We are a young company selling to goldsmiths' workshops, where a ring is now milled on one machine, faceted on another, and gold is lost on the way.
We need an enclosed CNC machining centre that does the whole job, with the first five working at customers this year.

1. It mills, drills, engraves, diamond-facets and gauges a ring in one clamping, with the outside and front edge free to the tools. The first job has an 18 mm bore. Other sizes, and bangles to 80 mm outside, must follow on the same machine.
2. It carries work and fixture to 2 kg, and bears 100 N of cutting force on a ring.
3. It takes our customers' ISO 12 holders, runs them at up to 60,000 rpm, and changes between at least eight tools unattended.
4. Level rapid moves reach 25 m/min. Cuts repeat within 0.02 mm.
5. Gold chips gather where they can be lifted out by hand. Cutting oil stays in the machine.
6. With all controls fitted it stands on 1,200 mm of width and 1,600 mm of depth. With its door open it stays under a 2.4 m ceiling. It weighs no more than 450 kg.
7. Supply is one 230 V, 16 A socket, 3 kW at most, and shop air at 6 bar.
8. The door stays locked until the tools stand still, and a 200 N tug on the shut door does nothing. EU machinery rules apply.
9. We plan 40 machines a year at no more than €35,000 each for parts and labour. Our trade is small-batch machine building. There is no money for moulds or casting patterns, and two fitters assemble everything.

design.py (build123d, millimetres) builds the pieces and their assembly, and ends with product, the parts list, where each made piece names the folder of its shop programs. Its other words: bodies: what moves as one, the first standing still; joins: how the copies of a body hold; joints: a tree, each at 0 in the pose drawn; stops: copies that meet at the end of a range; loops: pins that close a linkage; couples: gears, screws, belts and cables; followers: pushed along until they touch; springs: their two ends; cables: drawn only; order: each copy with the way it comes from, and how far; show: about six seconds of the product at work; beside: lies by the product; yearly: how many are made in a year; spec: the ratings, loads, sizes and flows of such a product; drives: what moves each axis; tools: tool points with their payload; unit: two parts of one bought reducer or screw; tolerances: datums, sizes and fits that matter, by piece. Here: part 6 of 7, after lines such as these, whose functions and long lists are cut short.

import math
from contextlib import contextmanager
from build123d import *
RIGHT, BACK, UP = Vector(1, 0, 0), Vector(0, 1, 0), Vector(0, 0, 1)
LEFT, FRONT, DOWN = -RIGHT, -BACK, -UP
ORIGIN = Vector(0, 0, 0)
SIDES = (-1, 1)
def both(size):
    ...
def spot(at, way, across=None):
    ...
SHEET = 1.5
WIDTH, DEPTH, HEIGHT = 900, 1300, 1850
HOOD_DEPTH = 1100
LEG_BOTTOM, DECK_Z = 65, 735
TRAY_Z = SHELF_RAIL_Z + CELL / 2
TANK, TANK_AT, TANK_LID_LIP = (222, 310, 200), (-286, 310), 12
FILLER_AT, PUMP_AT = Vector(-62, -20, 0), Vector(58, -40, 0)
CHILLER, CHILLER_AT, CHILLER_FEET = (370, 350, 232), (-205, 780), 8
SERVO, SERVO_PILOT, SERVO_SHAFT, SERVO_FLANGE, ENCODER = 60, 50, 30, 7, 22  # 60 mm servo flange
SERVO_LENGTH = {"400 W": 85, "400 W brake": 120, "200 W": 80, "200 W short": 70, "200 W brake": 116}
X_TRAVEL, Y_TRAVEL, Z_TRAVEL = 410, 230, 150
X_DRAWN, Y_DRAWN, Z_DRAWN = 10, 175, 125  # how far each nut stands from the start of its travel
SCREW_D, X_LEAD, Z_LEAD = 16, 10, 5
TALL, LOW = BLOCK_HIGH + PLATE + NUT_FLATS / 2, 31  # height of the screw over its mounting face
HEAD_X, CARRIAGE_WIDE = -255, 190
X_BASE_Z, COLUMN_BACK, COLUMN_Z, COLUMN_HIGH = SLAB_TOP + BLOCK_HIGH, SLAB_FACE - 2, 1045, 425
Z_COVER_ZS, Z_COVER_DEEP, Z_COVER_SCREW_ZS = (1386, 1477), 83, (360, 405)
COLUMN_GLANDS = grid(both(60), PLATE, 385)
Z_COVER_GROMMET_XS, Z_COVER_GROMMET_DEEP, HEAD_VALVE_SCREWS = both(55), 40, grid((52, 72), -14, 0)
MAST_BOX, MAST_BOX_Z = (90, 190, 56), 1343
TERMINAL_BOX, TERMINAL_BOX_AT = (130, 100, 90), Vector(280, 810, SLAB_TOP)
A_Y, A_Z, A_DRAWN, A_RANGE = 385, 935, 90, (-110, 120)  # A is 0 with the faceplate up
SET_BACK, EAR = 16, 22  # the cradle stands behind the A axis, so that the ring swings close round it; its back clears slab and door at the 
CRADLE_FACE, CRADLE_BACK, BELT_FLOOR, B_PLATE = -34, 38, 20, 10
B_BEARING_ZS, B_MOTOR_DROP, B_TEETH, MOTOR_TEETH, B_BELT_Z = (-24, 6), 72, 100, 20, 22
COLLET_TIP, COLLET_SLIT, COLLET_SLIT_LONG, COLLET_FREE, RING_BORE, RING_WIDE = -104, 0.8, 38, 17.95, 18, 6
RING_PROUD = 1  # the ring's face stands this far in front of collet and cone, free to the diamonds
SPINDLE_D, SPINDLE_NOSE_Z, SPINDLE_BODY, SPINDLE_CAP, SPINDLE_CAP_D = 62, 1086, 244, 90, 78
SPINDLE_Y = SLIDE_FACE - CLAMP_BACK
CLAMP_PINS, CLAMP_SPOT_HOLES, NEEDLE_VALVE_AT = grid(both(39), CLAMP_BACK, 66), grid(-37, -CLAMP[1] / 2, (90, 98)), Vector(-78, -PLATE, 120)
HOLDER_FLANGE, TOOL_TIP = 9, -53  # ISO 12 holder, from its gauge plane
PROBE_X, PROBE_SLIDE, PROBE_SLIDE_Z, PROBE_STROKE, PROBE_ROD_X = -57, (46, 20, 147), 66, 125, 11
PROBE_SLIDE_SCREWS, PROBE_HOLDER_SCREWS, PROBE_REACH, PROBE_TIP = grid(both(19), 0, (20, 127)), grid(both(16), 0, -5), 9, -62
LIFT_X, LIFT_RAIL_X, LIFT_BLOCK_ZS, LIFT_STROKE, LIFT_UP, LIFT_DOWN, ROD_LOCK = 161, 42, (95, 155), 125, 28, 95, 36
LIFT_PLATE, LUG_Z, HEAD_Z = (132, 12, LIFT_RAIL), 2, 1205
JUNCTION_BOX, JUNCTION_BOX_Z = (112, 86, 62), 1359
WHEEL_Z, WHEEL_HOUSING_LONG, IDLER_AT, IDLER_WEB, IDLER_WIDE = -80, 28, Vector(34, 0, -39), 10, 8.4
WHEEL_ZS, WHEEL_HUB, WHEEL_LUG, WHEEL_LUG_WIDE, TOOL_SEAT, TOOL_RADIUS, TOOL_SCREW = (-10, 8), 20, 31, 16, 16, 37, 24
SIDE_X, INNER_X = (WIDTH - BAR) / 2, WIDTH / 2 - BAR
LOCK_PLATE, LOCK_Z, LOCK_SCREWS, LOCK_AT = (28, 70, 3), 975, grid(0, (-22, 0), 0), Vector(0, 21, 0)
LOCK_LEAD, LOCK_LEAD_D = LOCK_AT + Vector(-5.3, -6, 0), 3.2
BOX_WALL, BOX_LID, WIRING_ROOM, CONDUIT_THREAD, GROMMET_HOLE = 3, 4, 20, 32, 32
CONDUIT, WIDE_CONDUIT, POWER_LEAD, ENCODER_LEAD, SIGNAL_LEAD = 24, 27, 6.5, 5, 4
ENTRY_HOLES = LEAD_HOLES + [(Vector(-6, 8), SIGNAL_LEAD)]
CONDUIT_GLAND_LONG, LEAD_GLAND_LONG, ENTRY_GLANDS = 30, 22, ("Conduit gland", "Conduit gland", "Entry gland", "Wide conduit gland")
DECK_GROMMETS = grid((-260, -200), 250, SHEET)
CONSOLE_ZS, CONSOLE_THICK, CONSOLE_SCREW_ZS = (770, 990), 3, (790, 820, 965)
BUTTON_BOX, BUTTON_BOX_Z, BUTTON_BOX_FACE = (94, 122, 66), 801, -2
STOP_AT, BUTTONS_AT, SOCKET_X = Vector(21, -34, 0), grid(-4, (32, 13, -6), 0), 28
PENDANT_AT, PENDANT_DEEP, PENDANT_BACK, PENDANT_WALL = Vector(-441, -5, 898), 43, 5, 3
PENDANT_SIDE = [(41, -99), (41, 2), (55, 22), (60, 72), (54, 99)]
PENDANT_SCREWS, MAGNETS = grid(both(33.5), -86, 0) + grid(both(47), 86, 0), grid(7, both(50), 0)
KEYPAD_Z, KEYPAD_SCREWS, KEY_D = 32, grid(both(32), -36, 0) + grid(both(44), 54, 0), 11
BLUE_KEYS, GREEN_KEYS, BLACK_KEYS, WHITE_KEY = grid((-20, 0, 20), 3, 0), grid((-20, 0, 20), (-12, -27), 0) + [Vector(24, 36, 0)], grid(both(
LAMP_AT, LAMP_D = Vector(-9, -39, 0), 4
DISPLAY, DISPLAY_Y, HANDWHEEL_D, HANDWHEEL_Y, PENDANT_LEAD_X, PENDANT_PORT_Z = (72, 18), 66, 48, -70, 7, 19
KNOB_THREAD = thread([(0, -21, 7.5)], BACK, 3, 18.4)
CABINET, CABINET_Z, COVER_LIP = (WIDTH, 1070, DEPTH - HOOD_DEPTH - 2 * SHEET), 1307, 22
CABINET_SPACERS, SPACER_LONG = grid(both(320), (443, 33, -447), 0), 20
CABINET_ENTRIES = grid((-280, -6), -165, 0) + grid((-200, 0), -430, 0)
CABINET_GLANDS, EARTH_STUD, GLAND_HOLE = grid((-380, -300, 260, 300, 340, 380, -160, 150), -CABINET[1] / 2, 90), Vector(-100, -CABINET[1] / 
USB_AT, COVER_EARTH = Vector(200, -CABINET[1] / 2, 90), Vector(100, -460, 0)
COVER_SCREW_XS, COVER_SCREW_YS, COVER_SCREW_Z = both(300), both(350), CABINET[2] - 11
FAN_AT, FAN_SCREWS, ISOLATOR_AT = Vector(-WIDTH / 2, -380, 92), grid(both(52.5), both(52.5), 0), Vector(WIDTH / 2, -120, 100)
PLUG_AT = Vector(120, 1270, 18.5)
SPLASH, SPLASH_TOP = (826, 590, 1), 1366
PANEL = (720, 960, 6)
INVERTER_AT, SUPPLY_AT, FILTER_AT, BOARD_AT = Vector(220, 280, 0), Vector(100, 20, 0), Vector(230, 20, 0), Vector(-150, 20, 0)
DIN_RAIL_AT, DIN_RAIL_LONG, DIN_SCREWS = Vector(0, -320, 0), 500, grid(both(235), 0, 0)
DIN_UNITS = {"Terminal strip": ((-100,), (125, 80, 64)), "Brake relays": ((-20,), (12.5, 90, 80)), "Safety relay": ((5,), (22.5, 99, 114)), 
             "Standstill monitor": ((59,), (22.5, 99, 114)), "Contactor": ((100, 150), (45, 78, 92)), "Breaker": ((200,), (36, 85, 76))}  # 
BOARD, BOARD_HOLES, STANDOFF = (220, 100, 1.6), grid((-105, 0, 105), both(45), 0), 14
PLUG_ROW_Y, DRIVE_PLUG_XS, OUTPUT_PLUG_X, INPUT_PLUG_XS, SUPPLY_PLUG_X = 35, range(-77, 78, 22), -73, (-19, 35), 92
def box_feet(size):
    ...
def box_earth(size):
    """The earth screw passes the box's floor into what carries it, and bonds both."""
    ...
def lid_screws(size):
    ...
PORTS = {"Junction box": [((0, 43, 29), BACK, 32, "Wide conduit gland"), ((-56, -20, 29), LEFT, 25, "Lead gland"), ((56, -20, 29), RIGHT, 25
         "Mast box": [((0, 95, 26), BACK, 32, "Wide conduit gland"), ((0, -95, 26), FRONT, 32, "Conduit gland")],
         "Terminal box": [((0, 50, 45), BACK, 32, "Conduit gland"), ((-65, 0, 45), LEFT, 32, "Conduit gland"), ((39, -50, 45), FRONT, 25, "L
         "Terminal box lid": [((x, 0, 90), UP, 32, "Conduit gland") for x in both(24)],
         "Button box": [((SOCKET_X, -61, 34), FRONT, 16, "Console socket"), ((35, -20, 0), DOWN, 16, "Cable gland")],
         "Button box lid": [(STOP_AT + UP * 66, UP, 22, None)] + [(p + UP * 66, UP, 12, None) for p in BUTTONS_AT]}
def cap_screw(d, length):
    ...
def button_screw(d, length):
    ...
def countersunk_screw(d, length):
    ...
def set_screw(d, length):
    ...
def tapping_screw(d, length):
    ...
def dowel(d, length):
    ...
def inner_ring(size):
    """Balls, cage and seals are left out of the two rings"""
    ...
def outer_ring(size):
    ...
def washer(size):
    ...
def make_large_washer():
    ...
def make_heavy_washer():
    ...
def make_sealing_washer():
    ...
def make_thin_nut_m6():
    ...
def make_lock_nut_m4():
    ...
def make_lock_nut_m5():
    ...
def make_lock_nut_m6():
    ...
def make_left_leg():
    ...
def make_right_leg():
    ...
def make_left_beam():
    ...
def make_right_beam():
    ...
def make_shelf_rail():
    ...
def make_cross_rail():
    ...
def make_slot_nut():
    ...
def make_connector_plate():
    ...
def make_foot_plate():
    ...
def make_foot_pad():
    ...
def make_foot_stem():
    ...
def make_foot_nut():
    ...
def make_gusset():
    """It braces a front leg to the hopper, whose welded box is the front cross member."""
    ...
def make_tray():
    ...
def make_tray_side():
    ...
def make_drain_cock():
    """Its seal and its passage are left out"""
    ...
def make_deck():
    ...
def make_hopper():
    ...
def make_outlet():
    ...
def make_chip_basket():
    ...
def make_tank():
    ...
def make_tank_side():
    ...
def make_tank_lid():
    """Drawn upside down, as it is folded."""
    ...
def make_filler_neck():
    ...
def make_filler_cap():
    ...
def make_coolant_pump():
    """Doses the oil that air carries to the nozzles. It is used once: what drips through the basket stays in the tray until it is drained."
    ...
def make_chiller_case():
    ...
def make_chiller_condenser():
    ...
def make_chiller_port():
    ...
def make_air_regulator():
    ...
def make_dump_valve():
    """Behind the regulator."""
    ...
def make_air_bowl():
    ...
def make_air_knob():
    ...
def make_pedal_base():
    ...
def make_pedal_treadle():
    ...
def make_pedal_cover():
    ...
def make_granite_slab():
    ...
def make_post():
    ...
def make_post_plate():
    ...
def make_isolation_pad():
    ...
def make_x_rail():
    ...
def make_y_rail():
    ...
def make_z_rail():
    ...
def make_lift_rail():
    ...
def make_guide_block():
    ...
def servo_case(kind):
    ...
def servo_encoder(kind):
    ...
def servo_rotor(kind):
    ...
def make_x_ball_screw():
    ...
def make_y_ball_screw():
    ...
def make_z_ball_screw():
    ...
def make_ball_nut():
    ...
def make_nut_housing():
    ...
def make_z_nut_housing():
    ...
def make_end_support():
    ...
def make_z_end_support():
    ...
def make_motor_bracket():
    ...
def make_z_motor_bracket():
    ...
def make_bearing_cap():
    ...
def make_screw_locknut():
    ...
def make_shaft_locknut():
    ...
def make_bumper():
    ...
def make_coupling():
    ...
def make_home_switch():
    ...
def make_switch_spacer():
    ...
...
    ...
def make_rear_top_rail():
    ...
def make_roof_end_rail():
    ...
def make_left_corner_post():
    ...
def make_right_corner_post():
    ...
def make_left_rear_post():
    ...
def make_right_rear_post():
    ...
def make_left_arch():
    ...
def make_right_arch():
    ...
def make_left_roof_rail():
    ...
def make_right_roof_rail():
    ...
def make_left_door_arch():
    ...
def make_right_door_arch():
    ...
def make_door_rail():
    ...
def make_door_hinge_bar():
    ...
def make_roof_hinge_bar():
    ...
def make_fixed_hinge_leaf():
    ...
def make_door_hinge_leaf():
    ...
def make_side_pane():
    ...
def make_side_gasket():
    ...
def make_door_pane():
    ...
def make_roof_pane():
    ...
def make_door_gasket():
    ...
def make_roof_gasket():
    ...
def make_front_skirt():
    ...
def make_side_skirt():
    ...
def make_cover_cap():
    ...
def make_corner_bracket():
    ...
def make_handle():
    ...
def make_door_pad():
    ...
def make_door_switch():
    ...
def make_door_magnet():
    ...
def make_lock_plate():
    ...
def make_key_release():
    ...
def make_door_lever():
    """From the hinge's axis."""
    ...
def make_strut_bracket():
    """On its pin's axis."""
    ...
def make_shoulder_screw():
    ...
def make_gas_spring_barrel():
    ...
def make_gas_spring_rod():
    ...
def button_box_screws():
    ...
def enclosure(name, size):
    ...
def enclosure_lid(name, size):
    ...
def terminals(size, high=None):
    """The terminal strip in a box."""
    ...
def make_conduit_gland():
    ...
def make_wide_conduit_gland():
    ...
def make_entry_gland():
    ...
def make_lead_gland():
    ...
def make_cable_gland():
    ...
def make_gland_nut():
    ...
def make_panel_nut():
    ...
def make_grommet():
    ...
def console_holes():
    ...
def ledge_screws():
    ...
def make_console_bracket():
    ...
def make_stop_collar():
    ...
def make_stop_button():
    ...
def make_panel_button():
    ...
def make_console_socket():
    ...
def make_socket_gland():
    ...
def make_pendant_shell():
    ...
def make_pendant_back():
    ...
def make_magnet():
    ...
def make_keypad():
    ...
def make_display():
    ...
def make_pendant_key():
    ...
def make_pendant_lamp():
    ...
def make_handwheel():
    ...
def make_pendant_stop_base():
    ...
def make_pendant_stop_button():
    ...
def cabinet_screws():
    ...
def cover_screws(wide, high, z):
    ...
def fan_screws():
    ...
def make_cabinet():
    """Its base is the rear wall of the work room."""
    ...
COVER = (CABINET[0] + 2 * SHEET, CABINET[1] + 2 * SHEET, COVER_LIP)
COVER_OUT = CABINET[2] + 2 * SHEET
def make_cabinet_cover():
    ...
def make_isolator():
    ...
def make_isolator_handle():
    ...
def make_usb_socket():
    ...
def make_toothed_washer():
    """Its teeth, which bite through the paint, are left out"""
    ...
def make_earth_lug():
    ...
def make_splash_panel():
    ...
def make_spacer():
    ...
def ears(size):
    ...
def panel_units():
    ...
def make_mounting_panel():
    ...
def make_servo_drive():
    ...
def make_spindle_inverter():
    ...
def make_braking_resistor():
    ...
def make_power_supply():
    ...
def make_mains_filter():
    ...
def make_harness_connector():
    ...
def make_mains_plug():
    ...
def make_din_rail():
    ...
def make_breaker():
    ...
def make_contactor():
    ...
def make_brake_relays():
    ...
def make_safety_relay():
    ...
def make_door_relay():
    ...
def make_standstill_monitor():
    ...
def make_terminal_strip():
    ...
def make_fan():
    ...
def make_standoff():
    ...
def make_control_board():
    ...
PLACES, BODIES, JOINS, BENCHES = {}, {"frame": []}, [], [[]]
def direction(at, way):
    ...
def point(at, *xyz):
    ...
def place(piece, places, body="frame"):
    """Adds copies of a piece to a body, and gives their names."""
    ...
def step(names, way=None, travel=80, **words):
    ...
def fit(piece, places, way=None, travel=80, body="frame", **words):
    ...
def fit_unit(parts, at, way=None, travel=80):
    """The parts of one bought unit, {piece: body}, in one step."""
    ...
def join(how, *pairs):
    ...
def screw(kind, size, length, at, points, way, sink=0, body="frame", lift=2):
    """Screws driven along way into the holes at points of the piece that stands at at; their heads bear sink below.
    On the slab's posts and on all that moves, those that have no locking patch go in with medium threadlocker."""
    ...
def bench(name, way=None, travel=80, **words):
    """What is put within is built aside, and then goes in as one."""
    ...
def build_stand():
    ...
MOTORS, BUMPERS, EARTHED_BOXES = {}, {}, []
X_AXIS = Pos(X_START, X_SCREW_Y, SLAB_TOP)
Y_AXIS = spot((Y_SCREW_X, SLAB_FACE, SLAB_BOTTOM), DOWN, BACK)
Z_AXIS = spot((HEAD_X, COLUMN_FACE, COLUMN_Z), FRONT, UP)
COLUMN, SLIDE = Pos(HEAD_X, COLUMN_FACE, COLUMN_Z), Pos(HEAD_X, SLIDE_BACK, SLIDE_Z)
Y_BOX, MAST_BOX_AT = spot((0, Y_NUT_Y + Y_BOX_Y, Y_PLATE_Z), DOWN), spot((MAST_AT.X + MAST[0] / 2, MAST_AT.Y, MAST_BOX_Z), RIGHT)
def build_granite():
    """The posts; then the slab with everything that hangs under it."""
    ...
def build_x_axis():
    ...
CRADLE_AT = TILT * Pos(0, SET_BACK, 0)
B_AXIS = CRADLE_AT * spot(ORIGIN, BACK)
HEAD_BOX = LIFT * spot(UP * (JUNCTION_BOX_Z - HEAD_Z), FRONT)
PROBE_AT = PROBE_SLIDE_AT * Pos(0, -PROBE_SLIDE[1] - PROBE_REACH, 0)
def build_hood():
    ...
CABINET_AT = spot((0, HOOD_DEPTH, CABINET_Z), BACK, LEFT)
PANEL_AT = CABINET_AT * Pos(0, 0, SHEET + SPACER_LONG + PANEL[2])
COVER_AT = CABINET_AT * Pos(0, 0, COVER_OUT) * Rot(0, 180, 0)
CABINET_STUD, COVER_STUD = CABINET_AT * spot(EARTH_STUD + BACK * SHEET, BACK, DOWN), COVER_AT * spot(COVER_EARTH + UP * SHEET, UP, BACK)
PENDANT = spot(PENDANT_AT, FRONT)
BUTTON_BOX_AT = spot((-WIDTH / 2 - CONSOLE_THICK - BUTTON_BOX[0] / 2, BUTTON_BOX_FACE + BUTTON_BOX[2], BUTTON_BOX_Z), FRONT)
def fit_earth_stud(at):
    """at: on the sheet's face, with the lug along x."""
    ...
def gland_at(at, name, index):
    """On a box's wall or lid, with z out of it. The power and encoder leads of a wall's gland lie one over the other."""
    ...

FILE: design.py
def close_box(name, size, at, body):
    fit(f"{name} lid", [at], direction(at, UP), 30, body)
    screw("Button", 3, 12, at, lid_screws(size), DOWN, body=body)
    for side in (name, f"{name} lid"):
        for index, (_, way, _, piece) in enumerate(PORTS.get(side, ())):
            if piece == "Console socket":
                fit_unit({piece: body, "Socket gland": body}, gland_at(at, side, index), direction(at, way), 20)
            elif piece:
                fit(piece, [gland_at(at, side, index)], direction(at, way), 20, body)


def fit_box(name, size, at, body="frame"):
    fit_unit({name: body, f"{name} terminals": body}, at, direction(at, UP), 40)
    screw("Cap", 4, 10, at, box_feet(size), DOWN, -BOX_WALL, body)
    earth = at * Pos(box_earth(size) + UP * BOX_WALL)
    for piece, z in (("Toothed washer", 0), ("Earth lug", 0.7)):
        fit(piece, [earth * Pos(0, 0, z)], direction(at, UP), size[2], body)
    screw("Button", 6, 16, earth, [ORIGIN], DOWN, -1.7, body, size[2])
    EARTHED_BOXES.append((body, earth))
    close_box(name, size, at, body)


def build_pendant():
    body, keypad, top = "pendant", PENDANT * Pos(0, 0, KEYPAD_Z), PENDANT_SIDE[-1][1]
    fit("Pendant shell", [PENDANT], body=body)
    stop, lead = PENDANT * spot((0, top, PENDANT_PORT_Z), BACK), PENDANT * spot((PENDANT_LEAD_X, -top, PENDANT_PORT_Z), FRONT)
    fit_unit({"Pendant stop base": body, "Pendant stop button": body}, stop, UP, 30)
    fit("Cable gland", [lead], DOWN, 20, body)
    for at in (stop, lead):
        fit("Panel nut", [at * spot(DOWN * PENDANT_WALL, DOWN)], body=body, path=[direction(at, DOWN) * 18, BACK * 40])
    on_pad = lambda points: [keypad * Pos(p + UP * 1.6) for p in points]
    names = place("Keypad", [keypad], body) + place("Display", on_pad([BACK * DISPLAY_Y]), body)
    for piece, points in (("Blue key", BLUE_KEYS), ("Green key", GREEN_KEYS), ("Black key", BLACK_KEYS), ("White key", [WHITE_KEY]), ("Pendant lamp", [LAMP_AT])):
        names += place(piece, on_pad(points), body)
    step(names, BACK, 60)
    screw("Tapping", 2.9, 8, keypad, KEYPAD_SCREWS, UP, body=body)
    knob = PENDANT * Pos(0, HANDWHEEL_Y, PENDANT_DEEP + 1)
    fit("Handwheel", [knob], FRONT, 20, body)
    screw("Set", 3, 12, knob, [KNOB_THREAD[0]["from"] + BACK * 6], BACK, body=body)
    back, = fit("Pendant back", [PENDANT], BACK, 20, body)
    screw("Tapping", 2.9, 13, PENDANT, PENDANT_SCREWS, UP, body=body)
    join("glue", *((magnet, back) for magnet in fit("Magnet", [PENDANT * Pos(p) for p in MAGNETS], BACK, 20, body)))


def build_console():
    bracket = spot((-WIDTH / 2 - CONSOLE_THICK, 1, sum(CONSOLE_ZS) / 2), RIGHT, UP)
    fit("Console bracket", [bracket], LEFT, 60)
    screw("Button", 5, 12, bracket, console_holes()[2:], UP)
    screw("Cap", 3, 4, bracket, ledge_screws(), FRONT)
    fit_unit(dict.fromkeys(("Button box", "Button box terminals"), "frame"), BUTTON_BOX_AT, LEFT, 40)
    screw("Cap", 5, 16, BUTTON_BOX_AT, button_box_screws(), RIGHT)
    close_box("Button box", BUTTON_BOX, BUTTON_BOX_AT, "frame")
    on_lid = lambda p: BUTTON_BOX_AT * Pos(p + UP * BUTTON_BOX[2])
    fit_unit({"Stop collar": "frame", "Stop button": "frame"}, on_lid(STOP_AT), FRONT, 50)
    fit("Green button", [on_lid(BUTTONS_AT[0])], FRONT, 30)
    fit("Black button", [on_lid(p) for p in BUTTONS_AT[1:]], FRONT, 30)
    with bench("pendant", FRONT, 60):
        build_pendant()

def build_cabinet():
    with bench("cabinet", BACK, 60):
        fit("Cabinet", [CABINET_AT])
        for piece, p in zip(ENTRY_GLANDS, CABINET_ENTRIES):  # they seal the cabinet from the work room's oil mist
            fit(piece, [CABINET_AT * spot(p, DOWN)], FRONT, 20)
        fit("Gland nut", [CABINET_AT * Pos(p + UP * SHEET) for p in CABINET_ENTRIES], BACK, 20)
        fit("Cable gland", [CABINET_AT * spot(p, FRONT) for p in CABINET_GLANDS], DOWN, 20)
        fit("USB socket", [CABINET_AT * spot(USB_AT, FRONT)], DOWN, 20)
        fit("Panel nut", [CABINET_AT * spot(p + BACK * SHEET, BACK) for p in CABINET_GLANDS + [USB_AT]], UP, 20)
        fit_earth_stud(CABINET_STUD)
        fit("Isolator", [CABINET_AT * spot(ISOLATOR_AT + LEFT * SHEET, LEFT)], RIGHT, 30)
        fit("Isolator handle", [CABINET_AT * spot(ISOLATOR_AT, RIGHT)], LEFT, 30)
        fit("Splash panel", [CABINET_AT * Pos(0, SPLASH_TOP - SPLASH[1] / 2 - CABINET_Z, -SPLASH[2])], FRONT, 40)
        fit("Spacer", [CABINET_AT * Pos(p + UP * SHEET) for p in CABINET_SPACERS], BACK, 20)
        seats = [p + DOWN * (SPLASH[2] if p.Y < 100 else 0) for p in CABINET_SPACERS]
        fit("Large washer", [CABINET_AT * spot(p, DOWN) for p in seats], FRONT, 20)
        screw("Button", 6, 12, CABINET_AT, seats, UP, -1.5)
        fit("Fan", [CABINET_AT * spot(FAN_AT + RIGHT * SHEET, RIGHT)], BACK, 200)
        screw("Button", 4, 10, CABINET_AT, fan_screws(), RIGHT)
    screw("Button", 6, 12, CABINET_AT, cabinet_screws(), DOWN)
    with bench("panel", BACK, 200):
        panel, = fit("Mounting panel", [PANEL_AT])
        feet = [BOARD_AT + p + DOWN * PANEL[2] for p in BOARD_HOLES]
        join("press", *((name, panel) for name in fit("Standoff", [PANEL_AT * Pos(p) for p in feet], FRONT, 20)))
        board = PANEL_AT * Pos(BOARD_AT + UP * (STANDOFF - PANEL[2]))
        fit("Control board", [board], BACK, 20)
        screw("Button", 3, 6, board, BOARD_HOLES, DOWN, -BOARD[2])
        for piece, size, at in panel_units():
            fit(piece, [PANEL_AT * Pos(at)], BACK, 20)
            screw("Button", 4, 8, PANEL_AT * Pos(at), ears(size), DOWN, -2)
        rail, = fit("DIN rail", [PANEL_AT * Pos(DIN_RAIL_AT)], BACK, 20)
        screw("Button", 4, 6, PANEL_AT * Pos(DIN_RAIL_AT), DIN_SCREWS, DOWN, -1)
        for piece, x in ((piece, x) for piece, (xs, _) in DIN_UNITS.items() for x in xs):
            join("clamp", (fit(piece, [PANEL_AT * Pos(DIN_RAIL_AT + RIGHT * x)], LEFT, DIN_RAIL_LONG)[0], rail))
    screw("Button", 6, 14, PANEL_AT, CABINET_SPACERS, DOWN)
    with bench("cabinet cover", BACK, 100):
        fit("Cabinet cover", [COVER_AT])
        fit_earth_stud(COVER_STUD)
    for points, way in cover_screws(*COVER[:2], COVER_OUT - COVER_SCREW_Z):
        screw("Tapping", 4.2, 9.5, COVER_AT, points, way)
    fit("Mains plug", [spot(PLUG_AT, RIGHT)], UP)


build_stand()
build_granite()
build_x_axis()
build_hood()
build_cabinet()
build_console()


def copies(name, piece):
    return [at * piece for at in PLACES[name]]


if __name__ == "__main__":
    assembly = Compound(children=[
        *copies("Bearing 6001 inner ring", inner_ring("6001")),  # Bearing 6001 inner ring
        *copies("Bearing 6001 outer ring", outer_ring("6001")),  # Bearing 6001 outer ring
        *copies("Bearing 6004 inner ring", inner_ring("6004")),  # Bearing 6004 inner ring
        *copies("Bearing 6004 outer ring", outer_ring("6004")),  # Bearing 6004 outer ring
        *copies("Bearing 6805 inner ring", inner_ring("6805")),  # Bearing 6805 inner ring
        *copies("Bearing 6805 outer ring", outer_ring("6805")),  # Bearing 6805 outer ring
        *copies("Bearing 688 inner ring", inner_ring("688")),  # Bearing 688 inner ring
        *copies("Bearing 688 outer ring", outer_ring("688")),  # Bearing 688 outer ring
        *copies("Bearing 7001 pair inner ring", inner_ring("7001 pair")),  # Bearing 7001 pair inner ring
        *copies("Bearing 7001 pair outer ring", outer_ring("7001 pair")),  # Bearing 7001 pair outer ring
        *copies("Bearing 7005 inner ring", inner_ring("7005")),  # Bearing 7005 inner ring
        *copies("Bearing 7005 outer ring", outer_ring("7005")),  # Bearing 7005 outer ring
        *copies("Bearing 708 inner ring", inner_ring("708")),  # Bearing 708 inner ring
        *copies("Bearing 708 outer ring", outer_ring("708")),  # Bearing 708 outer ring
        *copies("Washer M4", washer(4)),  # Washer M4
        *copies("Washer M5", washer(5)),  # Washer M5
        *copies("Heavy washer M4", make_heavy_washer()),  # Heavy washer M4
        *copies("Sealing washer", make_sealing_washer()),  # Sealing washer
        *copies("Large washer", make_large_washer()),  # Large washer
        *copies("Washer M8", washer(8)),  # Washer M8
        *copies("Thin nut M6", make_thin_nut_m6()),  # Thin nut M6
        *copies("Lock nut M4", make_lock_nut_m4()),  # Lock nut M4
        *copies("Lock nut M5", make_lock_nut_m5()),  # Lock nut M5
        *copies("Lock nut M6", make_lock_nut_m6()),  # Lock nut M6
        *copies("Left leg", make_left_leg()),  # Left leg
        *copies("Right leg", make_right_leg()),  # Right leg
        *copies("Left beam", make_left_beam()),  # Left beam
        *copies("Right beam", make_right_beam()),  # Right beam
        *copies("Shelf rail", make_shelf_rail()),  # Shelf rail
        *copies("Cross rail", make_cross_rail()),  # Cross rail
        *copies("Slot nut", make_slot_nut()),  # Slot nut
        *copies("Connector plate", make_connector_plate()),  # Connector plate
        *copies("Foot plate", make_foot_plate()),  # Foot plate
        *copies("Foot pad", make_foot_pad()),  # Foot pad
        *copies("Foot stem", make_foot_stem()),  # Foot stem
        *copies("Foot nut", make_foot_nut()),  # Foot nut
        *copies("Gusset", make_gusset()),  # Gusset
        *copies("Tray", make_tray()),  # Tray
        *copies("Tray side", make_tray_side()),  # Tray side
        *copies("Drain cock", make_drain_cock()),  # Drain cock
        *copies("Deck", make_deck()),  # Deck
        *copies("Hopper", make_hopper()),  # Hopper
        *copies("Outlet", make_outlet()),  # Outlet
        *copies("Chip basket", make_chip_basket()),  # Chip basket
        *copies("Tank", make_tank()),  # Tank
        *copies("Tank side", make_tank_side()),  # Tank side
        *copies("Tank lid", make_tank_lid()),  # Tank lid
        *copies("Filler neck", make_filler_neck()),  # Filler neck
        *copies("Filler cap", make_filler_cap()),  # Filler cap
        *copies("Coolant pump", make_coolant_pump()),  # Coolant pump
        *copies("Chiller case", make_chiller_case()),  # Chiller case
        *copies("Chiller condenser", make_chiller_condenser()),  # Chiller condenser
        *copies("Chiller port", make_chiller_port()),  # Chiller port
        *copies("Air regulator", make_air_regulator()),  # Air regulator
        *copies("Air bowl", make_air_bowl()),  # Air bowl
        *copies("Air knob", make_air_knob()),  # Air knob
        *copies("Dump valve", make_dump_valve()),  # Dump valve
        *copies("Pedal base", make_pedal_base()),  # Pedal base
        *copies("Pedal treadle", make_pedal_treadle()),  # Pedal treadle
        *copies("Pedal cover", make_pedal_cover()),  # Pedal cover
        *copies("Granite slab", make_granite_slab()),  # Granite slab
        *copies("Post", make_post()),  # Post
        *copies("Post plate", make_post_plate()),  # Post plate
        *copies("Isolation pad", make_isolation_pad()),  # Isolation pad
        *copies("X rail", make_x_rail()),  # X rail
        *copies("Y rail", make_y_rail()),  # Y rail
        *copies("Z rail", make_z_rail()),  # Z rail
        *copies("Lift rail", make_lift_rail()),  # Lift rail
        *copies("Guide block", make_guide_block()),  # Guide block
        *copies("Servo 400 W case", servo_case("400 W")),  # Servo 400 W case
        *copies("Servo 400 W encoder", servo_encoder("400 W")),  # Servo 400 W encoder
        *copies("Servo 400 W rotor", servo_rotor("400 W")),  # Servo 400 W rotor
        *copies("Servo 400 W brake case", servo_case("400 W brake")),  # Servo 400 W brake case
        *copies("Servo 400 W brake encoder", servo_encoder("400 W brake")),  # Servo 400 W brake encoder
        *copies("Servo 400 W brake rotor", servo_rotor("400 W brake")),  # Servo 400 W brake rotor
        *copies("Servo 200 W case", servo_case("200 W")),  # Servo 200 W case
        *copies("Servo 200 W encoder", servo_encoder("200 W")),  # Servo 200 W encoder
        *copies("Servo 200 W rotor", servo_rotor("200 W")),  # Servo 200 W rotor
        *copies("Servo 200 W short case", servo_case("200 W short")),  # Servo 200 W short case
        *copies("Servo 200 W short encoder", servo_encoder("200 W short")),  # Servo 200 W short encoder
        *copies("Servo 200 W short rotor", servo_rotor("200 W short")),  # Servo 200 W short rotor
        *copies("Servo 200 W brake case", servo_case("200 W brake")),  # Servo 200 W brake case
        *copies("Servo 200 W brake encoder", servo_encoder("200 W brake")),  # Servo 200 W brake encoder
        *copies("Servo 200 W brake rotor", servo_rotor("200 W brake")),  # Servo 200 W brake rotor
        *copies("X ball screw", make_x_ball_screw()),  # X ball screw
        *copies("Y ball screw", make_y_ball_screw()),  # Y ball screw
        *copies("Z ball screw", make_z_ball_screw()),  # Z ball screw
        *copies("X ball nut", make_ball_nut()),  # X ball nut
        *copies("Y ball nut", make_ball_nut()),  # Y ball nut
        *copies("Z ball nut", make_ball_nut()),  # Z ball nut
        *copies("Nut housing", make_nut_housing()),  # Nut housing
        *copies("Z nut housing", make_z_nut_housing()),  # Z nut housing
        *copies("End support", make_end_support()),  # End support
        *copies("Z end support", make_z_end_support()),  # Z end support
        *copies("Motor bracket", make_motor_bracket()),  # Motor bracket
        *copies("Z motor bracket", make_z_motor_bracket()),  # Z motor bracket
        *copies("Bearing cap", make_bearing_cap()),  # Bearing cap
        *copies("Screw locknut", make_screw_locknut()),  # Screw locknut
        *copies("Shaft locknut", make_shaft_locknut()),  # Shaft locknut
        *copies("Bumper", make_bumper()),  # Bumper
        *copies("Coupling", make_coupling()),  # Coupling
        *copies("Home switch", make_home_switch()),  # Home switch
        *copies("Switch spacer", make_switch_spacer()),  # Switch spacer
        *copies("X base", make_x_base()),  # X base
        *copies("Rib", make_rib()),  # Rib
        *copies("Column", make_column()),  # Column
        *copies("Left rail bar", make_left_rail_bar()),  # Left rail bar
        *copies("Right rail bar", make_right_rail_bar()),  # Right rail bar
        *copies("X cover", make_x_cover()),  # X cover
        *copies("Z cover", make_z_cover()),  # Z cover
        *copies("Head valves", make_head_valves()),  # Head valves
        *copies("Z slide", make_z_slide()),  # Z slide
        *copies("Y plate", make_y_plate()),  # Y plate
        *copies("Mast", make_mast()),  # Mast
        *copies("Mast foot", make_mast_foot()),  # Mast foot
        *copies("Valve block", make_valve_block()),  # Valve block
        *copies("Magazine cover", make_magazine_cover()),  # Magazine cover
        *copies("Left cheek", make_left_cheek()),  # Left cheek
        *copies("Right cheek", make_right_cheek()),  # Right cheek
        *copies("Cheek tie", make_cheek_tie()),  # Cheek tie
        *copies("Gear case", make_gear_case()),  # Gear case
        *copies("Gear output", make_gear_output()),  # Gear output
        *copies("Wave generator", make_wave_generator()),  # Wave generator
        *copies("Motor adapter", make_motor_adapter()),  # Motor adapter
        *copies("A cover", make_a_cover()),  # A cover
        *copies("Cover stay", make_cover_stay()),  # Cover stay
        *copies("Drive trunnion", make_drive_trunnion()),  # Drive trunnion
        *copies("Tail trunnion", make_tail_trunnion()),  # Tail trunnion
        *copies("Trunnion pin", make_trunnion_pin()),  # Trunnion pin
        *copies("Diamond pin", make_diamond_pin()),  # Diamond pin
        *copies("A buffer", make_a_buffer()),  # A buffer
        *copies("Cradle", make_cradle()),  # Cradle
        *copies("B motor plate", make_b_motor_plate()),  # B motor plate
        *copies("B cover", make_b_cover()),  # B cover
        *copies("B shaft", make_b_shaft()),  # B shaft
        *copies("Drive pin", make_drive_pin()),  # Drive pin
        *copies("Key", make_key()),  # Key
        *copies("Lip seal", make_lip_seal()),  # Lip seal
        *copies("Faceplate", make_faceplate()),  # Faceplate
        *copies("Collet", make_collet()),  # Collet
        *copies("Collet cone", make_collet_cone()),  # Collet cone
        *copies("Drawbar", make_drawbar()),  # Drawbar
        *copies("Drawbar spring", make_drawbar_spring()),  # Drawbar spring
        *copies("Ring", make_ring()),  # Ring
        *copies("Release cylinder", make_release_cylinder()),  # Release cylinder
        *copies("Release piston", make_release_piston()),  # Release piston
        *copies("B pulley", make_b_pulley()),  # B pulley
        *copies("B motor pulley", make_b_motor_pulley()),  # B motor pulley
        *copies("B belt", make_b_belt()),  # B belt
        *copies("Nozzle block", make_nozzle_block()),  # Nozzle block
        *copies("Table hose", make_table_hose()),  # Table hose
        *copies("Spindle hose", make_spindle_hose()),  # Spindle hose
        *copies("Nozzle collar", make_nozzle_collar()),  # Nozzle collar
        *copies("Nozzle tip", make_nozzle_tip()),  # Nozzle tip
        *copies("Magazine", make_magazine()),  # Magazine
        *copies("Tool setter", make_tool_setter()),  # Tool setter
        *copies("Spindle clamp", make_spindle_clamp()),  # Spindle clamp
        *copies("Needle valve", make_needle_valve()),  # Needle valve
        *copies("Spindle", make_spindle()),  # Spindle
        *copies("Spindle cap", make_spindle_cap()),  # Spindle cap
        *copies("Spindle rotor", make_spindle_rotor()),  # Spindle rotor
        *copies("Tool holder", make_tool_holder()),  # Tool holder
        *copies("Cutter", make_cutter()),  # Cutter
        *copies("Probe plate", make_probe_plate()),  # Probe plate
        *copies("Probe slide", make_probe_slide()),  # Probe slide
        *copies("Probe rods", make_probe_rods()),  # Probe rods
        *copies("Probe holder", make_probe_holder()),  # Probe holder
        *copies("Probe", make_probe()),  # Probe
        *copies("Probe boot", make_probe_boot()),  # Probe boot
        *copies("Probe amplifier", make_probe_amplifier()),  # Probe amplifier
        *copies("Cylinder mount", make_cylinder_mount()),  # Cylinder mount
        *copies("Rod lug", make_rod_lug()),  # Rod lug
        *copies("Lift cylinder", make_lift_cylinder()),  # Lift cylinder
        *copies("Lift rod", make_lift_rod()),  # Lift rod
        *copies("Balance cylinder", make_balance_cylinder()),  # Balance cylinder
        *copies("Balance rod", make_balance_rod()),  # Balance rod
        *copies("Rod foot", make_rod_foot()),  # Rod foot
        *copies("Lift plate", make_lift_plate()),  # Lift plate
        *copies("Stop arm", make_stop_arm()),  # Stop arm
        *copies("Lift stop", make_lift_stop()),  # Lift stop
        *copies("Stop nut", make_stop_nut()),  # Stop nut
        *copies("Stop anvil", make_stop_anvil()),  # Stop anvil
        *copies("Head plate", make_head_plate()),  # Head plate
        *copies("Air manifold", make_air_manifold()),  # Air manifold
        *copies("Air elbow", make_air_elbow()),  # Air elbow
        *copies("Swivel shaft", make_swivel_shaft()),  # Swivel shaft
        *copies("Swivel pulley", make_swivel_pulley()),  # Swivel pulley
        *copies("Swivel motor pulley", make_swivel_motor_pulley()),  # Swivel motor pulley
        *copies("Swivel belt", make_swivel_belt()),  # Swivel belt
        *copies("Drive shaft", make_drive_shaft()),  # Drive shaft
        *copies("Wheel pulley", make_wheel_pulley()),  # Wheel pulley
        *copies("Wheel locknut", make_wheel_locknut()),  # Wheel locknut
        *copies("Fork", make_fork()),  # Fork
        *copies("Wheel housing", make_wheel_housing()),  # Wheel housing
        *copies("Idler", make_idler()),  # Idler
        *copies("Wheel belt", make_wheel_belt()),  # Wheel belt
        *copies("Wheel shaft", make_wheel_shaft()),  # Wheel shaft
        *copies("Diamond wheel", make_diamond_wheel()),  # Diamond wheel
        *copies("Diamond tool", make_diamond_tool()),  # Diamond tool
        *copies("Wheel nose", make_wheel_nose()),  # Wheel nose
        *copies("Base rail", make_base_rail()),  # Base rail
        *copies("Side base rail", make_side_base_rail()),  # Side base rail
        *copies("Side rail", make_side_rail()),  # Side rail
        *copies("Skirt rail", make_skirt_rail()),  # Skirt rail
        *copies("Sill rail", make_sill_rail()),  # Sill rail
        *copies("Rear top rail", make_rear_top_rail()),  # Rear top rail
        *copies("Roof end rail", make_roof_end_rail()),  # Roof end rail
        *copies("Left corner post", make_left_corner_post()),  # Left corner post
        *copies("Right corner post", make_right_corner_post()),  # Right corner post
        *copies("Left rear post", make_left_rear_post()),  # Left rear post
        *copies("Right rear post", make_right_rear_post()),  # Right rear post
        *copies("Left arch", make_left_arch()),  # Left arch
        *copies("Right arch", make_right_arch()),  # Right arch
        *copies("Left roof rail", make_left_roof_rail()),  # Left roof rail
        *copies("Right roof rail", make_right_roof_rail()),  # Right roof rail
        *copies("Left door arch", make_left_door_arch()),  # Left door arch
        *copies("Right door arch", make_right_door_arch()),  # Right door arch
        *copies("Door rail", make_door_rail()),  # Door rail
        *copies("Door hinge bar", make_door_hinge_bar()),  # Door hinge bar
        *copies("Roof hinge bar", make_roof_hinge_bar()),  # Roof hinge bar
        *copies("Fixed hinge leaf", make_fixed_hinge_leaf()),  # Fixed hinge leaf
        *copies("Door hinge leaf", make_door_hinge_leaf()),  # Door hinge leaf
        *copies("Side pane", make_side_pane()),  # Side pane
        *copies("Side gasket", make_side_gasket()),  # Side gasket
        *copies("Door pane", make_door_pane()),  # Door pane
        *copies("Roof pane", make_roof_pane()),  # Roof pane
        *copies("Door gasket", make_door_gasket()),  # Door gasket
        *copies("Roof gasket", make_roof_gasket()),  # Roof gasket
        *copies("Front skirt", make_front_skirt()),  # Front skirt
        *copies("Side skirt", make_side_skirt()),  # Side skirt
        *copies("Cover cap", make_cover_cap()),  # Cover cap
        *copies("Corner bracket", make_corner_bracket()),  # Corner bracket
        *copies("Handle", make_handle()),  # Handle
        *copies("Door pad", make_door_pad()),  # Door pad
        *copies("Door switch", make_door_switch()),  # Door switch
        *copies("Door magnet", make_door_magnet()),  # Door magnet
        *copies("Lock plate", make_lock_plate()),  # Lock plate
        *copies("Key release", make_key_release()),  # Key release
        *copies("Door lever", make_door_lever()),  # Door lever
        *copies("Strut bracket", make_strut_bracket()),  # Strut bracket
        *copies("Shoulder screw", make_shoulder_screw()),  # Shoulder screw
        *copies("Gas spring barrel", make_gas_spring_barrel()),  # Gas spring barrel
        *copies("Gas spring rod", make_gas_spring_rod()),  # Gas spring rod
        *copies("Junction box terminals", terminals(JUNCTION_BOX)),  # Junction box terminals
        *copies("Junction box", enclosure("Junction box", JUNCTION_BOX)),  # Junction box
        *copies("Junction box lid", enclosure_lid("Junction box lid", JUNCTION_BOX)),  # Junction box lid
        *copies("Mast box terminals", terminals(MAST_BOX)),  # Mast box terminals
        *copies("Mast box", enclosure("Mast box", MAST_BOX)),  # Mast box
        *copies("Mast box lid", enclosure_lid("Mast box lid", MAST_BOX)),  # Mast box lid
        *copies("Terminal box terminals", terminals(TERMINAL_BOX)),  # Terminal box terminals
        *copies("Terminal box", enclosure("Terminal box", TERMINAL_BOX)),  # Terminal box
        *copies("Terminal box lid", enclosure_lid("Terminal box lid", TERMINAL_BOX)),  # Terminal box lid
        *copies("Button box terminals", terminals(BUTTON_BOX, 22)),  # Button box terminals
        *copies("Button box", enclosure("Button box", BUTTON_BOX)),  # Button box
        *copies("Button box lid", enclosure_lid("Button box lid", BUTTON_BOX)),  # Button box lid
        *copies("Conduit gland", make_conduit_gland()),  # Conduit gland
        *copies("Wide conduit gland", make_wide_conduit_gland()),  # Wide conduit gland
        *copies("Entry gland", make_entry_gland()),  # Entry gland
        *copies("Lead gland", make_lead_gland()),  # Lead gland
        *copies("Gland nut", make_gland_nut()),  # Gland nut
        *copies("Cable gland", make_cable_gland()),  # Cable gland
        *copies("Panel nut", make_panel_nut()),  # Panel nut
        *copies("Grommet", make_grommet()),  # Grommet
        *copies("Console bracket", make_console_bracket()),  # Console bracket
        *copies("Stop collar", make_stop_collar()),  # Stop collar
        *copies("Stop button", make_stop_button()),  # Stop button
        *copies("Green button", make_panel_button()),  # Green button
        *copies("Black button", make_panel_button()),  # Black button
        *copies("Console socket", make_console_socket()),  # Console socket
        *copies("Socket gland", make_socket_gland()),  # Socket gland
        *copies("Pendant shell", make_pendant_shell()),  # Pendant shell
        *copies("Pendant back", make_pendant_back()),  # Pendant back
        *copies("Magnet", make_magnet()),  # Magnet
        *copies("Keypad", make_keypad()),  # Keypad
        *copies("Display", make_display()),  # Display
        *copies("Blue key", make_pendant_key()),  # Blue key
        *copies("Green key", make_pendant_key()),  # Green key
        *copies("Black key", make_pendant_key()),  # Black key
        *copies("White key", make_pendant_key()),  # White key
        *copies("Pendant lamp", make_pendant_lamp()),  # Pendant lamp
        *copies("Handwheel", make_handwheel()),  # Handwheel
        *copies("Pendant stop base", make_pendant_stop_base()),  # Pendant stop base
        *copies("Pendant stop button", make_pendant_stop_button()),  # Pendant stop button
        *copies("Cabinet", make_cabinet()),  # Cabinet
        *copies("Cabinet cover", make_cabinet_cover()),  # Cabinet cover
        *copies("Isolator", make_isolator()),  # Isolator
        *copies("Isolator handle", make_isolator_handle()),  # Isolator handle
        *copies("USB socket", make_usb_socket()),  # USB socket
        *copies("Toothed washer", make_toothed_washer()),  # Toothed washer
        *copies("Earth lug", make_earth_lug()),  # Earth lug
        *copies("Splash panel", make_splash_panel()),  # Splash panel
        *copies("Spacer", make_spacer()),  # Spacer
        *copies("Mounting panel", make_mounting_panel()),  # Mounting panel
        *copies("Servo drive", make_servo_drive()),  # Servo drive
        *copies("Spindle inverter", make_spindle_inverter()),  # Spindle inverter
        *copies("Braking resistor", make_braking_resistor()),  # Braking resistor
        *copies("Power supply", make_power_supply()),  # Power supply
        *copies("Mains filter", make_mains_filter()),  # Mains filter
        *copies("Harness connector", make_harness_connector()),  # Harness connector
        *copies("Mains plug", make_mains_plug()),  # Mains plug
        *copies("DIN rail", make_din_rail()),  # DIN rail
        *copies("Breaker", make_breaker()),  # Breaker
        *copies("Contactor", make_contactor()),  # Contactor
        *copies("Brake relays", make_brake_relays()),  # Brake relays
        *copies("Safety relay", make_safety_relay()),  # Safety relay
        *copies("Door relay", make_door_relay()),  # Door relay
        *copies("Standstill monitor", make_standstill_monitor()),  # Standstill monitor
        *copies("Terminal strip", make_terminal_strip()),  # Terminal strip
        *copies("Fan", make_fan()),  # Fan
        *copies("Standoff", make_standoff()),  # Standoff
        *copies("Control board", make_control_board()),  # Control board
        *copies("Button screw M3x6", button_screw(3, 6)),  # Button screw M3x6
        *copies("Button screw M3x12", button_screw(3, 12)),  # Button screw M3x12
        *copies("Button screw M4x6, thread lock", button_screw(4, 6)),  # Button screw M4x6, thread lock
        *copies("Button screw M4x8, thread lock", button_screw(4, 8)),  # Button screw M4x8, thread lock
        *copies("Button screw M4x10, thread lock", button_screw(4, 10)),  # Button screw M4x10, thread lock
        *copies("Button screw M4x12", button_screw(4, 12)),  # Button screw M4x12
        *copies("Button screw M5x12, thread lock", button_screw(5, 12)),  # Button screw M5x12, thread lock
        *copies("Button screw M6x12, thread lock", button_screw(6, 12)),  # Button screw M6x12, thread lock
        *copies("Button screw M6x14", button_screw(6, 14)),  # Button screw M6x14
        *copies("Button screw M6x16", button_screw(6, 16)),  # Button screw M6x16
        *copies("Button screw M6x20", button_screw(6, 20)),  # Button screw M6x20
        *copies("Button screw M6x25", button_screw(6, 25)),  # Button screw M6x25
        *copies("Button screw M8x12, thread lock", button_screw(8, 12)),  # Button screw M8x12, thread lock
        *copies("Button screw M8x16, thread lock", button_screw(8, 16)),  # Button screw M8x16, thread lock
        *copies("Button screw M8x30", button_screw(8, 30)),  # Button screw M8x30
        *copies("Cap screw M3x4", cap_screw(3, 4)),  # Cap screw M3x4
        *copies("Cap screw M3x10", cap_screw(3, 10)),  # Cap screw M3x10
        *copies("Cap screw M3x16", cap_screw(3, 16)),  # Cap screw M3x16
        *copies("Cap screw M3x20", cap_screw(3, 20)),  # Cap screw M3x20
        *copies("Cap screw M3x25", cap_screw(3, 25)),  # Cap screw M3x25
        *copies("Cap screw M3x30", cap_screw(3, 30)),  # Cap screw M3x30
        *copies("Cap screw M4x8, thread lock", cap_screw(4, 8)),  # Cap screw M4x8, thread lock
        *copies("Cap screw M4x10, thread lock", cap_screw(4, 10)),  # Cap screw M4x10, thread lock
        *copies("Cap screw M4x12", cap_screw(4, 12)),  # Cap screw M4x12
        *copies("Cap screw M4x16", cap_screw(4, 16)),  # Cap screw M4x16
        *copies("Cap screw M4x20", cap_screw(4, 20)),  # Cap screw M4x20
        *copies("Cap screw M4x25", cap_screw(4, 25)),  # Cap screw M4x25
        *copies("Cap screw M4x30", cap_screw(4, 30)),  # Cap screw M4x30
        *copies("Cap screw M4x45", cap_screw(4, 45)),  # Cap screw M4x45
        *copies("Cap screw M5x16", cap_screw(5, 16)),  # Cap screw M5x16
        *copies("Cap screw M5x20", cap_screw(5, 20)),  # Cap screw M5x20
        *copies("Cap screw M5x25", cap_screw(5, 25)),  # Cap screw M5x25
        *copies("Cap screw M5x40", cap_screw(5, 40)),  # Cap screw M5x40
        *copies("Cap screw M5x45", cap_screw(5, 45)),  # Cap screw M5x45
        *copies("Cap screw M6x20", cap_screw(6, 20)),  # Cap screw M6x20
        *copies("Cap screw M6x25", cap_screw(6, 25)),  # Cap screw M6x25
        *copies("Cap screw M6x30", cap_screw(6, 30)),  # Cap screw M6x30
        *copies("Cap screw M6x40", cap_screw(6, 40)),  # Cap screw M6x40
        *copies("Cap screw M6x45", cap_screw(6, 45)),  # Cap screw M6x45
        *copies("Cap screw M6x50", cap_screw(6, 50)),  # Cap screw M6x50
        *copies("Cap screw M8x16", cap_screw(8, 16)),  # Cap screw M8x16
        *copies("Cap screw M8x25, thread lock", cap_screw(8, 25)),  # Cap screw M8x25, thread lock
        *copies("Cap screw M8x30", cap_screw(8, 30)),  # Cap screw M8x30
        *copies("Countersunk screw M6x25", countersunk_screw(6, 25)),  # Countersunk screw M6x25
        *copies("Countersunk screw M6x30", countersunk_screw(6, 30)),  # Countersunk screw M6x30
        *copies("Dowel 5x14", dowel(5, 14)),  # Dowel 5x14
        *copies("Dowel 5x24", dowel(5, 24)),  # Dowel 5x24
        *copies("Dowel 6x24", dowel(6, 24)),  # Dowel 6x24
        *copies("Set screw M3x4", set_screw(3, 4)),  # Set screw M3x4
        *copies("Set screw M3x8", set_screw(3, 8)),  # Set screw M3x8
        *copies("Set screw M3x12", set_screw(3, 12)),  # Set screw M3x12
        *copies("Set screw M4x6", set_screw(4, 6)),  # Set screw M4x6
        *copies("Set screw M8x8", set_screw(8, 8)),  # Set screw M8x8
        *copies("Tapping screw 2.9x8", tapping_screw(2.9, 8)),  # Tapping screw 2.9x8
        *copies("Tapping screw 2.9x13", tapping_screw(2.9, 13)),  # Tapping screw 2.9x13
        *copies("Tapping screw 4.2x9.5", tapping_screw(4.2, 9.5)),  # Tapping screw 4.2x9.5
    ])


def joint(name, kind, on, moves, at, axis, limits=None, **words):
    return {"name": name, "type": kind, "on": on, "moves": moves, "at": at, "axis": axis, **({"range": limits} if limits else {}), **words}


def travel_range(travel, drawn):
    return [-drawn, travel - drawn]


def drive(name, rated, peak, speed, **words):
    case, _, rotor = MOTORS[name]
    return {"joint": name, "by": [case, rotor], "rated": rated, "peak": peak, "speed": speed, **words}


def air_drive(name, by, newtons, speed):
    return {"joint": name, "by": by, "rated": newtons, "peak": newtons, "speed": speed}


SCREW_AXES = {"X": ("frame", "X carriage", X_AXIS, TALL, X_TRAVEL, X_DRAWN, X_LEAD), "Y": ("frame", "Y carriage", Y_AXIS, TALL, Y_TRAVEL, Y_DRAWN, X_LEAD),
              "Z": ("X carriage", "Z slide", Z_AXIS, LOW, Z_TRAVEL, Z_DRAWN, Z_LEAD)}
TABLE_BACK = {"after": {"Y": Y_TRAVEL - Y_DRAWN}}  # no latch, but a limit in the controller, which reads the lift's end switches: parked, the head stands over the A cover
# The controller also keeps the cradle from under the column: with A below -70, Y stays in front of its drawn place, where the tools meet the ring.
SPINDLE_AT, RING_AT = Vector(HEAD_X, SPINDLE_Y, SPINDLE_NOSE_Z), point(B_AXIS, 0, 0, COLLET_TIP - RING_PROUD + RING_WIDE / 2)
RING_TOP = A_Z + RING_BORE / 2 + 2
MILL_Z = RING_TOP + 0.3 - SPINDLE_NOSE_Z - TOOL_TIP
PROBE_Z = A_Z - SET_BACK - COLLET_TIP + RING_PROUD + PROBE_STROKE - PROBE_AT.position.Z - PROBE_TIP
CUT_Z = RING_TOP + 0.3 + TOOL_RADIUS + LIFT_DOWN - HEAD_Z - WHEEL_Z

# The loops over the head are long enough for Z and the lift at their lowest
# The loops under the slab reach round the cradle at the far end of A, with Y at the front
# Supply rails
#   230 V 13 A: mains cord > isolator > breaker > filter. From the filter: the 24 V supply and the chiller, which never stop, and through two
#               contactors in series the seven servo drives and the spindle inverter. Spindle and wheel never cut together, and the axes
#               take a fraction of their rating, so the most that it draws is 3 kW.
#   Earth:      cord > terminal strip > the studs of cabinet, cover and deck, and in the conduits to the earth screw of each of the four boxes,
#               which bonds the mast, the head and the Y carriage too. Each motor's lead earths its case.
#   24 V 6 A:   power supply > control board (2 A fuse; it makes 5 V and 3.3 V), the two safety relays, standstill monitor and fan.
#     Stop rail:  24 V through the safety relay's instant contacts > collet release, blast and pump. The pedal works with the door open.
#     Guard rail: the stop rail through the door relay > dump valve, lift and probe valves; and on through the standstill monitor > tool release.
#     Torque:     24 V through the safety relay's delayed contacts and the door relay, in two channels > safe torque off of the seven drives
#                 and the inverter, from one to the next, and the brake relays.
#   Air, 6 bar: service unit > valve block (collet release; blast for the nozzles and the wheel) and the balance cylinder; through the dump valve
#               > head valves (tool release, lift, probe) and the lift's rod lock. Hoses pass the terminal box uncut.
#   Oil:        tank > metering pump > the blast air > three nozzles > hopper > basket > tray > drain cock.
#   Water:      chiller > hose bundle > spindle, and back.
# Motors, each with a screened power lead (0.5 mm2; 2.8 A, and 9 A peak; brake cores included) and an encoder lead to its drive.
# Drives 1 to 7 stand in the order of the board's plugs.
#   1 X: by the terminal box.    2 Y: direct.    3 Z with brake: by the first column conduit.
#   4 A with brake, 5 B: by the Y carriage's conduit and box (30 of its 36 poles).    6 swivel, 7 wheel: by the mast and the head's box (20 poles).
#   Spindle: inverter with braking resistor, by the second column conduit and the spindle bundle.
#   Drives 3 and 4 free their brakes through the brake relays. The seven ready contacts are in series, so any trip stops the program.
#   Over a second RS-485 line the board reads each motor's multi-turn absolute encoder, so it knows B, swivel and wheel without a switch.
# Outputs of the control board, by the terminal strip, 125 mA at most each: the five valves and the pump, which it switches to ground
#   from the rails above, and the door's bolt.
# Inputs: home switches X, Y, Z and A, tool setter, probe amplifier, pressure switch, the chiller's flow switch, pedal, console buttons,
#   the door's key; lift up and down, probe up and out, tool clamped, free and present, collet open; safety relay, door locked, standstill.
#   The pendant is on RS-485, and the PC on the USB socket under the cabinet.
# Stops: pendant stop and console stop in series, in two channels, to the safety relay. At once it cuts the stop rail and the run inputs of
#   drives and inverter, which brake (the spindle's 1.4 kJ in 2.3 s); after 3 s it takes their torque and drops both contactors, whose mirror
#   contacts it watches. Brakes, rod lock and the probe's end lock close without power. The green button resets it.
# Door: a spring locks it. The key asks the controller to stop; the bolt is drawn only through the standstill monitor, which watches the
#   phases of spindle and wheel. Unlocked, the door relay takes the torque and the guard rail, and leaves the mains on.
RUBBER, GREEN_LEAD, BLUE_HOSE, GREY_LEAD, EARTH_LEAD = "black rubber", "#3fae3a plastic", "#1d3f6e plastic", "#8d9094 plastic", "green-yellow plastic"
SAFETY_LEAD = "#e3cb22 plastic"


def on(body, *marks):
    """Points of a cable that a body carries; each mark is a point and the way the cable runs there."""
    return [[body, Vector(p), Vector(way).normalized()] for p, way in marks]


def cable(d, finish, *runs):
    return {"d": d, "finish": finish, "through": [mark for run in runs for mark in run]}


def out_of(gland_place, hole, inside=WIRING_ROOM, outside=LEAD_GLAND_LONG + 1):
    """Straight through one hole of a gland's seal, from the terminals outward."""
    return [(point(gland_place, *(ENTRY_HOLES[hole][0] + UP * z)), direction(gland_place, UP)) for z in (-inside, outside)]


def back_into(*gland_and_hole):
    return [(p, -way) for p, way in out_of(*gland_and_hole)[::-1]]


def motor_leads(apart, *runs, through=None, abreast=None):
    """A motor's power and encoder leads, side by side along abreast; at the motor they part by apart, to its two plugs. through: the gland that they leave by."""
    marks = [mark for run in runs for mark in run]
    return [cable(d, RUBBER, on(marks[0][0], *out_of(through[0], hole, *through[1:])) if through else [],
                  [[body, p + (apart * 8.5 if k == len(marks) - 1 else (abreast or apart) * 3.5) * side, way] for k, (body, p, way) in enumerate(marks)])
            for hole, (side, d) in enumerate(zip(SIDES, (POWER_LEAD, ENCODER_LEAD)))]


def port(at, name, index, out=-WIRING_ROOM):
    """A point on the axis of a box's gland, and the way out of it; unless out is given, where that axis meets the terminals."""
    where, way = PORTS[name][index][:2]
    return point(at, *(Vector(where) + way * out)), direction(at, way)


def into(at, name, index, out=-WIRING_ROOM):
    p, way = port(at, name, index, out)
    return p, -way


def in_cabinet(p, way):
    """A mark given from the mounting panel's face."""
    return point(PANEL_AT, *p), direction(PANEL_AT, Vector(way))


def entry(index, height, aside=0):
    return in_cabinet(CABINET_ENTRIES[index] + Vector(aside, 0, height), UP)


def terminal(at, size, end, aside=0, arrives=False):
    """On the upper (end = 1) or lower (-1) face of a device on the panel."""
    return in_cabinet(at + Vector(aside, end * size[1] / 2, size[2] / 2), BACK * (-end if arrives else end))


def din_terminal(name, end, aside=0, arrives=False, copy=0):
    xs, size = DIN_UNITS[name]
    return terminal(DIN_RAIL_AT + RIGHT * xs[copy], size, end, aside, arrives)


def board_plug(x, end, arrives=False):
    return in_cabinet(BOARD_AT + Vector(x, end * PLUG_ROW_Y, STANDOFF + 8), DOWN if arrives else UP)


def wire(d, finish, *marks):
    return cable(d, finish, on("frame", *marks))


def from_below(index):
    """Up through one of the cabinet's lower glands."""
    p = point(CABINET_AT, *CABINET_GLANDS[index])
    return (p + DOWN * 40, UP), (p + UP * 25, UP)


def through_entry(hole):
    """From the work room through the entry that takes single leads."""
    return back_into(ENTRY_GLAND[0], hole, *ENTRY_GLAND[1:])


def to_terminal_strip(index, aside):
    return *from_below(index), in_cabinet((DIN_UNITS["Terminal strip"][0][0] + aside, -390, 32), BACK), din_terminal("Terminal strip", -1, aside, True)


def at_lug(stud):
    return point(stud, 14, 0, 3.7), direction(stud, LEFT)


def on_isolator(end):
    return point(CABINET_AT, *ISOLATOR_AT) + Vector(30, 0, end * 24)


TERMINALS, BUNDLE_TOP = Pos(TERMINAL_BOX_AT), Z_COVER_ZS[1]
SPINDLE_GROMMET, AIR_GROMMET = (Vector(HEAD_X + x, COLUMN_BACK - Z_COVER_DEEP + Z_COVER_GROMMET_DEEP, BUNDLE_TOP) for x in Z_COVER_GROMMET_XS)
HOSE_GROMMET, COOLANT_GROMMET = (p + Vector(0, HOOD_DEPTH / 2, DECK_Z) for p in DECK_GROMMETS)
MIXER, BUNDLE_FOOT = COOLANT_GROMMET + Vector(-4, 0, -60), Vector(-365, 620, 520)  # where oil joins the blast air, and where the hoses gather; their fittings are left out
COLUMN_PORTS = [point(COLUMN, *p) for p in COLUMN_GLANDS]
PUMP, CHILLER_BASE = Vector(*TANK_AT, TRAY_Z + 2 * SHEET + TANK[2]) + PUMP_AT, Vector(*CHILLER_AT, TRAY_Z + SHEET)
KEY_LEAD = Vector(SIDE_X + LOCK_LEAD.X, 0, LOCK_Z + LOCK_LEAD.Y)
DRIVE_ENTRIES, BRAKE_DRIVES = (0, 2, 0, 3, 3, 1, 1), (2, 3)  # the cabinet entry of the leads of X, Y, Z, A, B, swivel and wheel; the drives of Z and A
ENTRY_GLAND = (CABINET_AT * spot(CABINET_ENTRIES[2], DOWN), SHEET + SPACER_LONG + PANEL[2], CONDUIT_GLAND_LONG + 1)
Y_GLANDS = [gland_at(Y_BOX, "Junction box", index) for index in (1, 2)]
VALVE_SIDE, VALVE_BACK = AIR_GROMMET + Vector(-11, -35.7, -47), AIR_GROMMET + Vector(7, 3.5, -40)  # the head's valves: their manifold's left face, and their ports
B_PLUGS = point(CRADLE_AT, -SERVO / 2 - 10, CRADLE_BACK + B_PLATE + SERVO_LENGTH["200 W short"] - 12, -B_MOTOR_DROP)
NEEDLE_VALVE = point(SLIDE, *NEEDLE_VALVE_AT) + FRONT * 8

CABLES = [
    # conduits
    cable(WIDE_CONDUIT, RUBBER, on("head", port(HEAD_BOX, "Junction box", 0), port(HEAD_BOX, "Junction box", 0, 32), ((-88, 336, 1530), (0.1, 0.2, 1))), on("X carriage", ((-45, 545, 1712), (0.25, 1, 0.05))),
          on("frame", ((34, 764, 1620), (0.25, 0.4, -1)), into(MAST_BOX_AT, "Mast box", 0, 40), into(MAST_BOX_AT, "Mast box", 0))),
    wire(CONDUIT, RUBBER, port(MAST_BOX_AT, "Mast box", 1), port(MAST_BOX_AT, "Mast box", 1, 32), ((40, 870, 1135), BACK), entry(1, -80), entry(1, 0)),
    cable(CONDUIT, RUBBER, on("X carriage", (COLUMN_PORTS[0] + BACK * 5, BACK), (COLUMN_PORTS[0] + BACK * 40, BACK), ((-100, 690, 1570), (1, 0.7, 0))),
          on("frame", ((20, 870, 1400), (1, 0.3, -0.3)), ((185, 860, 1378), (1, -0.2, -0.3)), into(TERMINALS, "Terminal box lid", 0, 50), into(TERMINALS, "Terminal box lid", 0))),
    cable(CONDUIT, RUBBER, on("X carriage", (COLUMN_PORTS[1] + BACK * 5, BACK), (COLUMN_PORTS[1] + BACK * 40, BACK), ((-40, 650, 1530), (1, 0.5, 0.1)), ((-15, 850, 1490), (0.4, 1, -0.6))),
          on("frame", ((90, 915, 1425), (1, 0, 0.1)), ((200, 885, 1435), (1, -0.3, -0.2)), into(TERMINALS, "Terminal box lid", 1, 50), into(TERMINALS, "Terminal box lid", 1))),
    wire(CONDUIT, RUBBER, port(TERMINALS, "Terminal box", 0), port(TERMINALS, "Terminal box", 0, 32), entry(0, -80), entry(0, 0)),
    cable(WIDE_CONDUIT, RUBBER, on("Y carriage", port(Y_BOX, "Junction box", 0), port(Y_BOX, "Junction box", 0, 32), ((100, 590, 820), (1, 0, -0.9)), ((205, 730, 756), BACK)),
          on("frame", ((112, 910, 812), (-1, 0.75, 0.55)), entry(3, -62), entry(3, 0))),
    wire(CONDUIT, RUBBER, (BUNDLE_FOOT, (0.5, 1, 0.2)), (HOSE_GROMMET + DOWN * 60, UP), (HOSE_GROMMET + UP * 20, UP), ((-250, 960, 880), (0, 1, 0.4)), ((-220, 1074, 1000), UP), ((-200, 1074, 1090), UP),
         ((-110, 980, 1190), (1, -1, 0)), ((110, 830, 1150), (1, -0.3, -0.2)), into(TERMINALS, "Terminal box", 1, 32), into(TERMINALS, "Terminal box", 1)),
    # head
    cable(18, RUBBER, on("X carriage", (COLUMN_PORTS[1] + BACK * 5, FRONT), (COLUMN_PORTS[1] + FRONT * 18, FRONT))),
    cable(17, RUBBER, on("X carriage", (AIR_GROMMET + Vector(-3, 0, -20), UP), (AIR_GROMMET + Vector(-3, 0, 5), UP), ((-252, 355, 1592), (-0.4, -1, 0))),
          on("Z slide", ((-275, 254, 1500), DOWN), ((-277, 291, 1378), DOWN))),
    cable(9, RUBBER, on("X carriage", (SPINDLE_GROMMET + Vector(6, 3, -20), UP), (SPINDLE_GROMMET + Vector(6, 3, 5), UP), ((-278, 362, 1556), (0.3, -1, 0))), on("Z slide", ((-257, 256, 1470), DOWN), ((-261, 291, 1378), DOWN))),
    *[cable(6, BLUE_HOSE, on("X carriage", (SPINDLE_GROMMET + Vector(x, -7, -20), UP), (SPINDLE_GROMMET + Vector(x, -7, 5), UP), ((-262 + x, 352, 1530), (0.5, -1, 0))),
            on("Z slide", ((-238 + x, 262, 1435), DOWN), ((-234 + x, 272, 1325), DOWN), ((-241 + x, 298, 1300), BACK))) for x in both(3.2)],
    cable(4, BLUE_HOSE, on("X carriage", (AIR_GROMMET + Vector(7, -7, -20), UP), (AIR_GROMMET + Vector(7, -7, 5), UP), ((-215, 392, 1560), (-0.6, -1, 0))), on("Z slide", (SPINDLE_AT + UP * (SPINDLE_BODY + SPINDLE_CAP + 18), DOWN))),
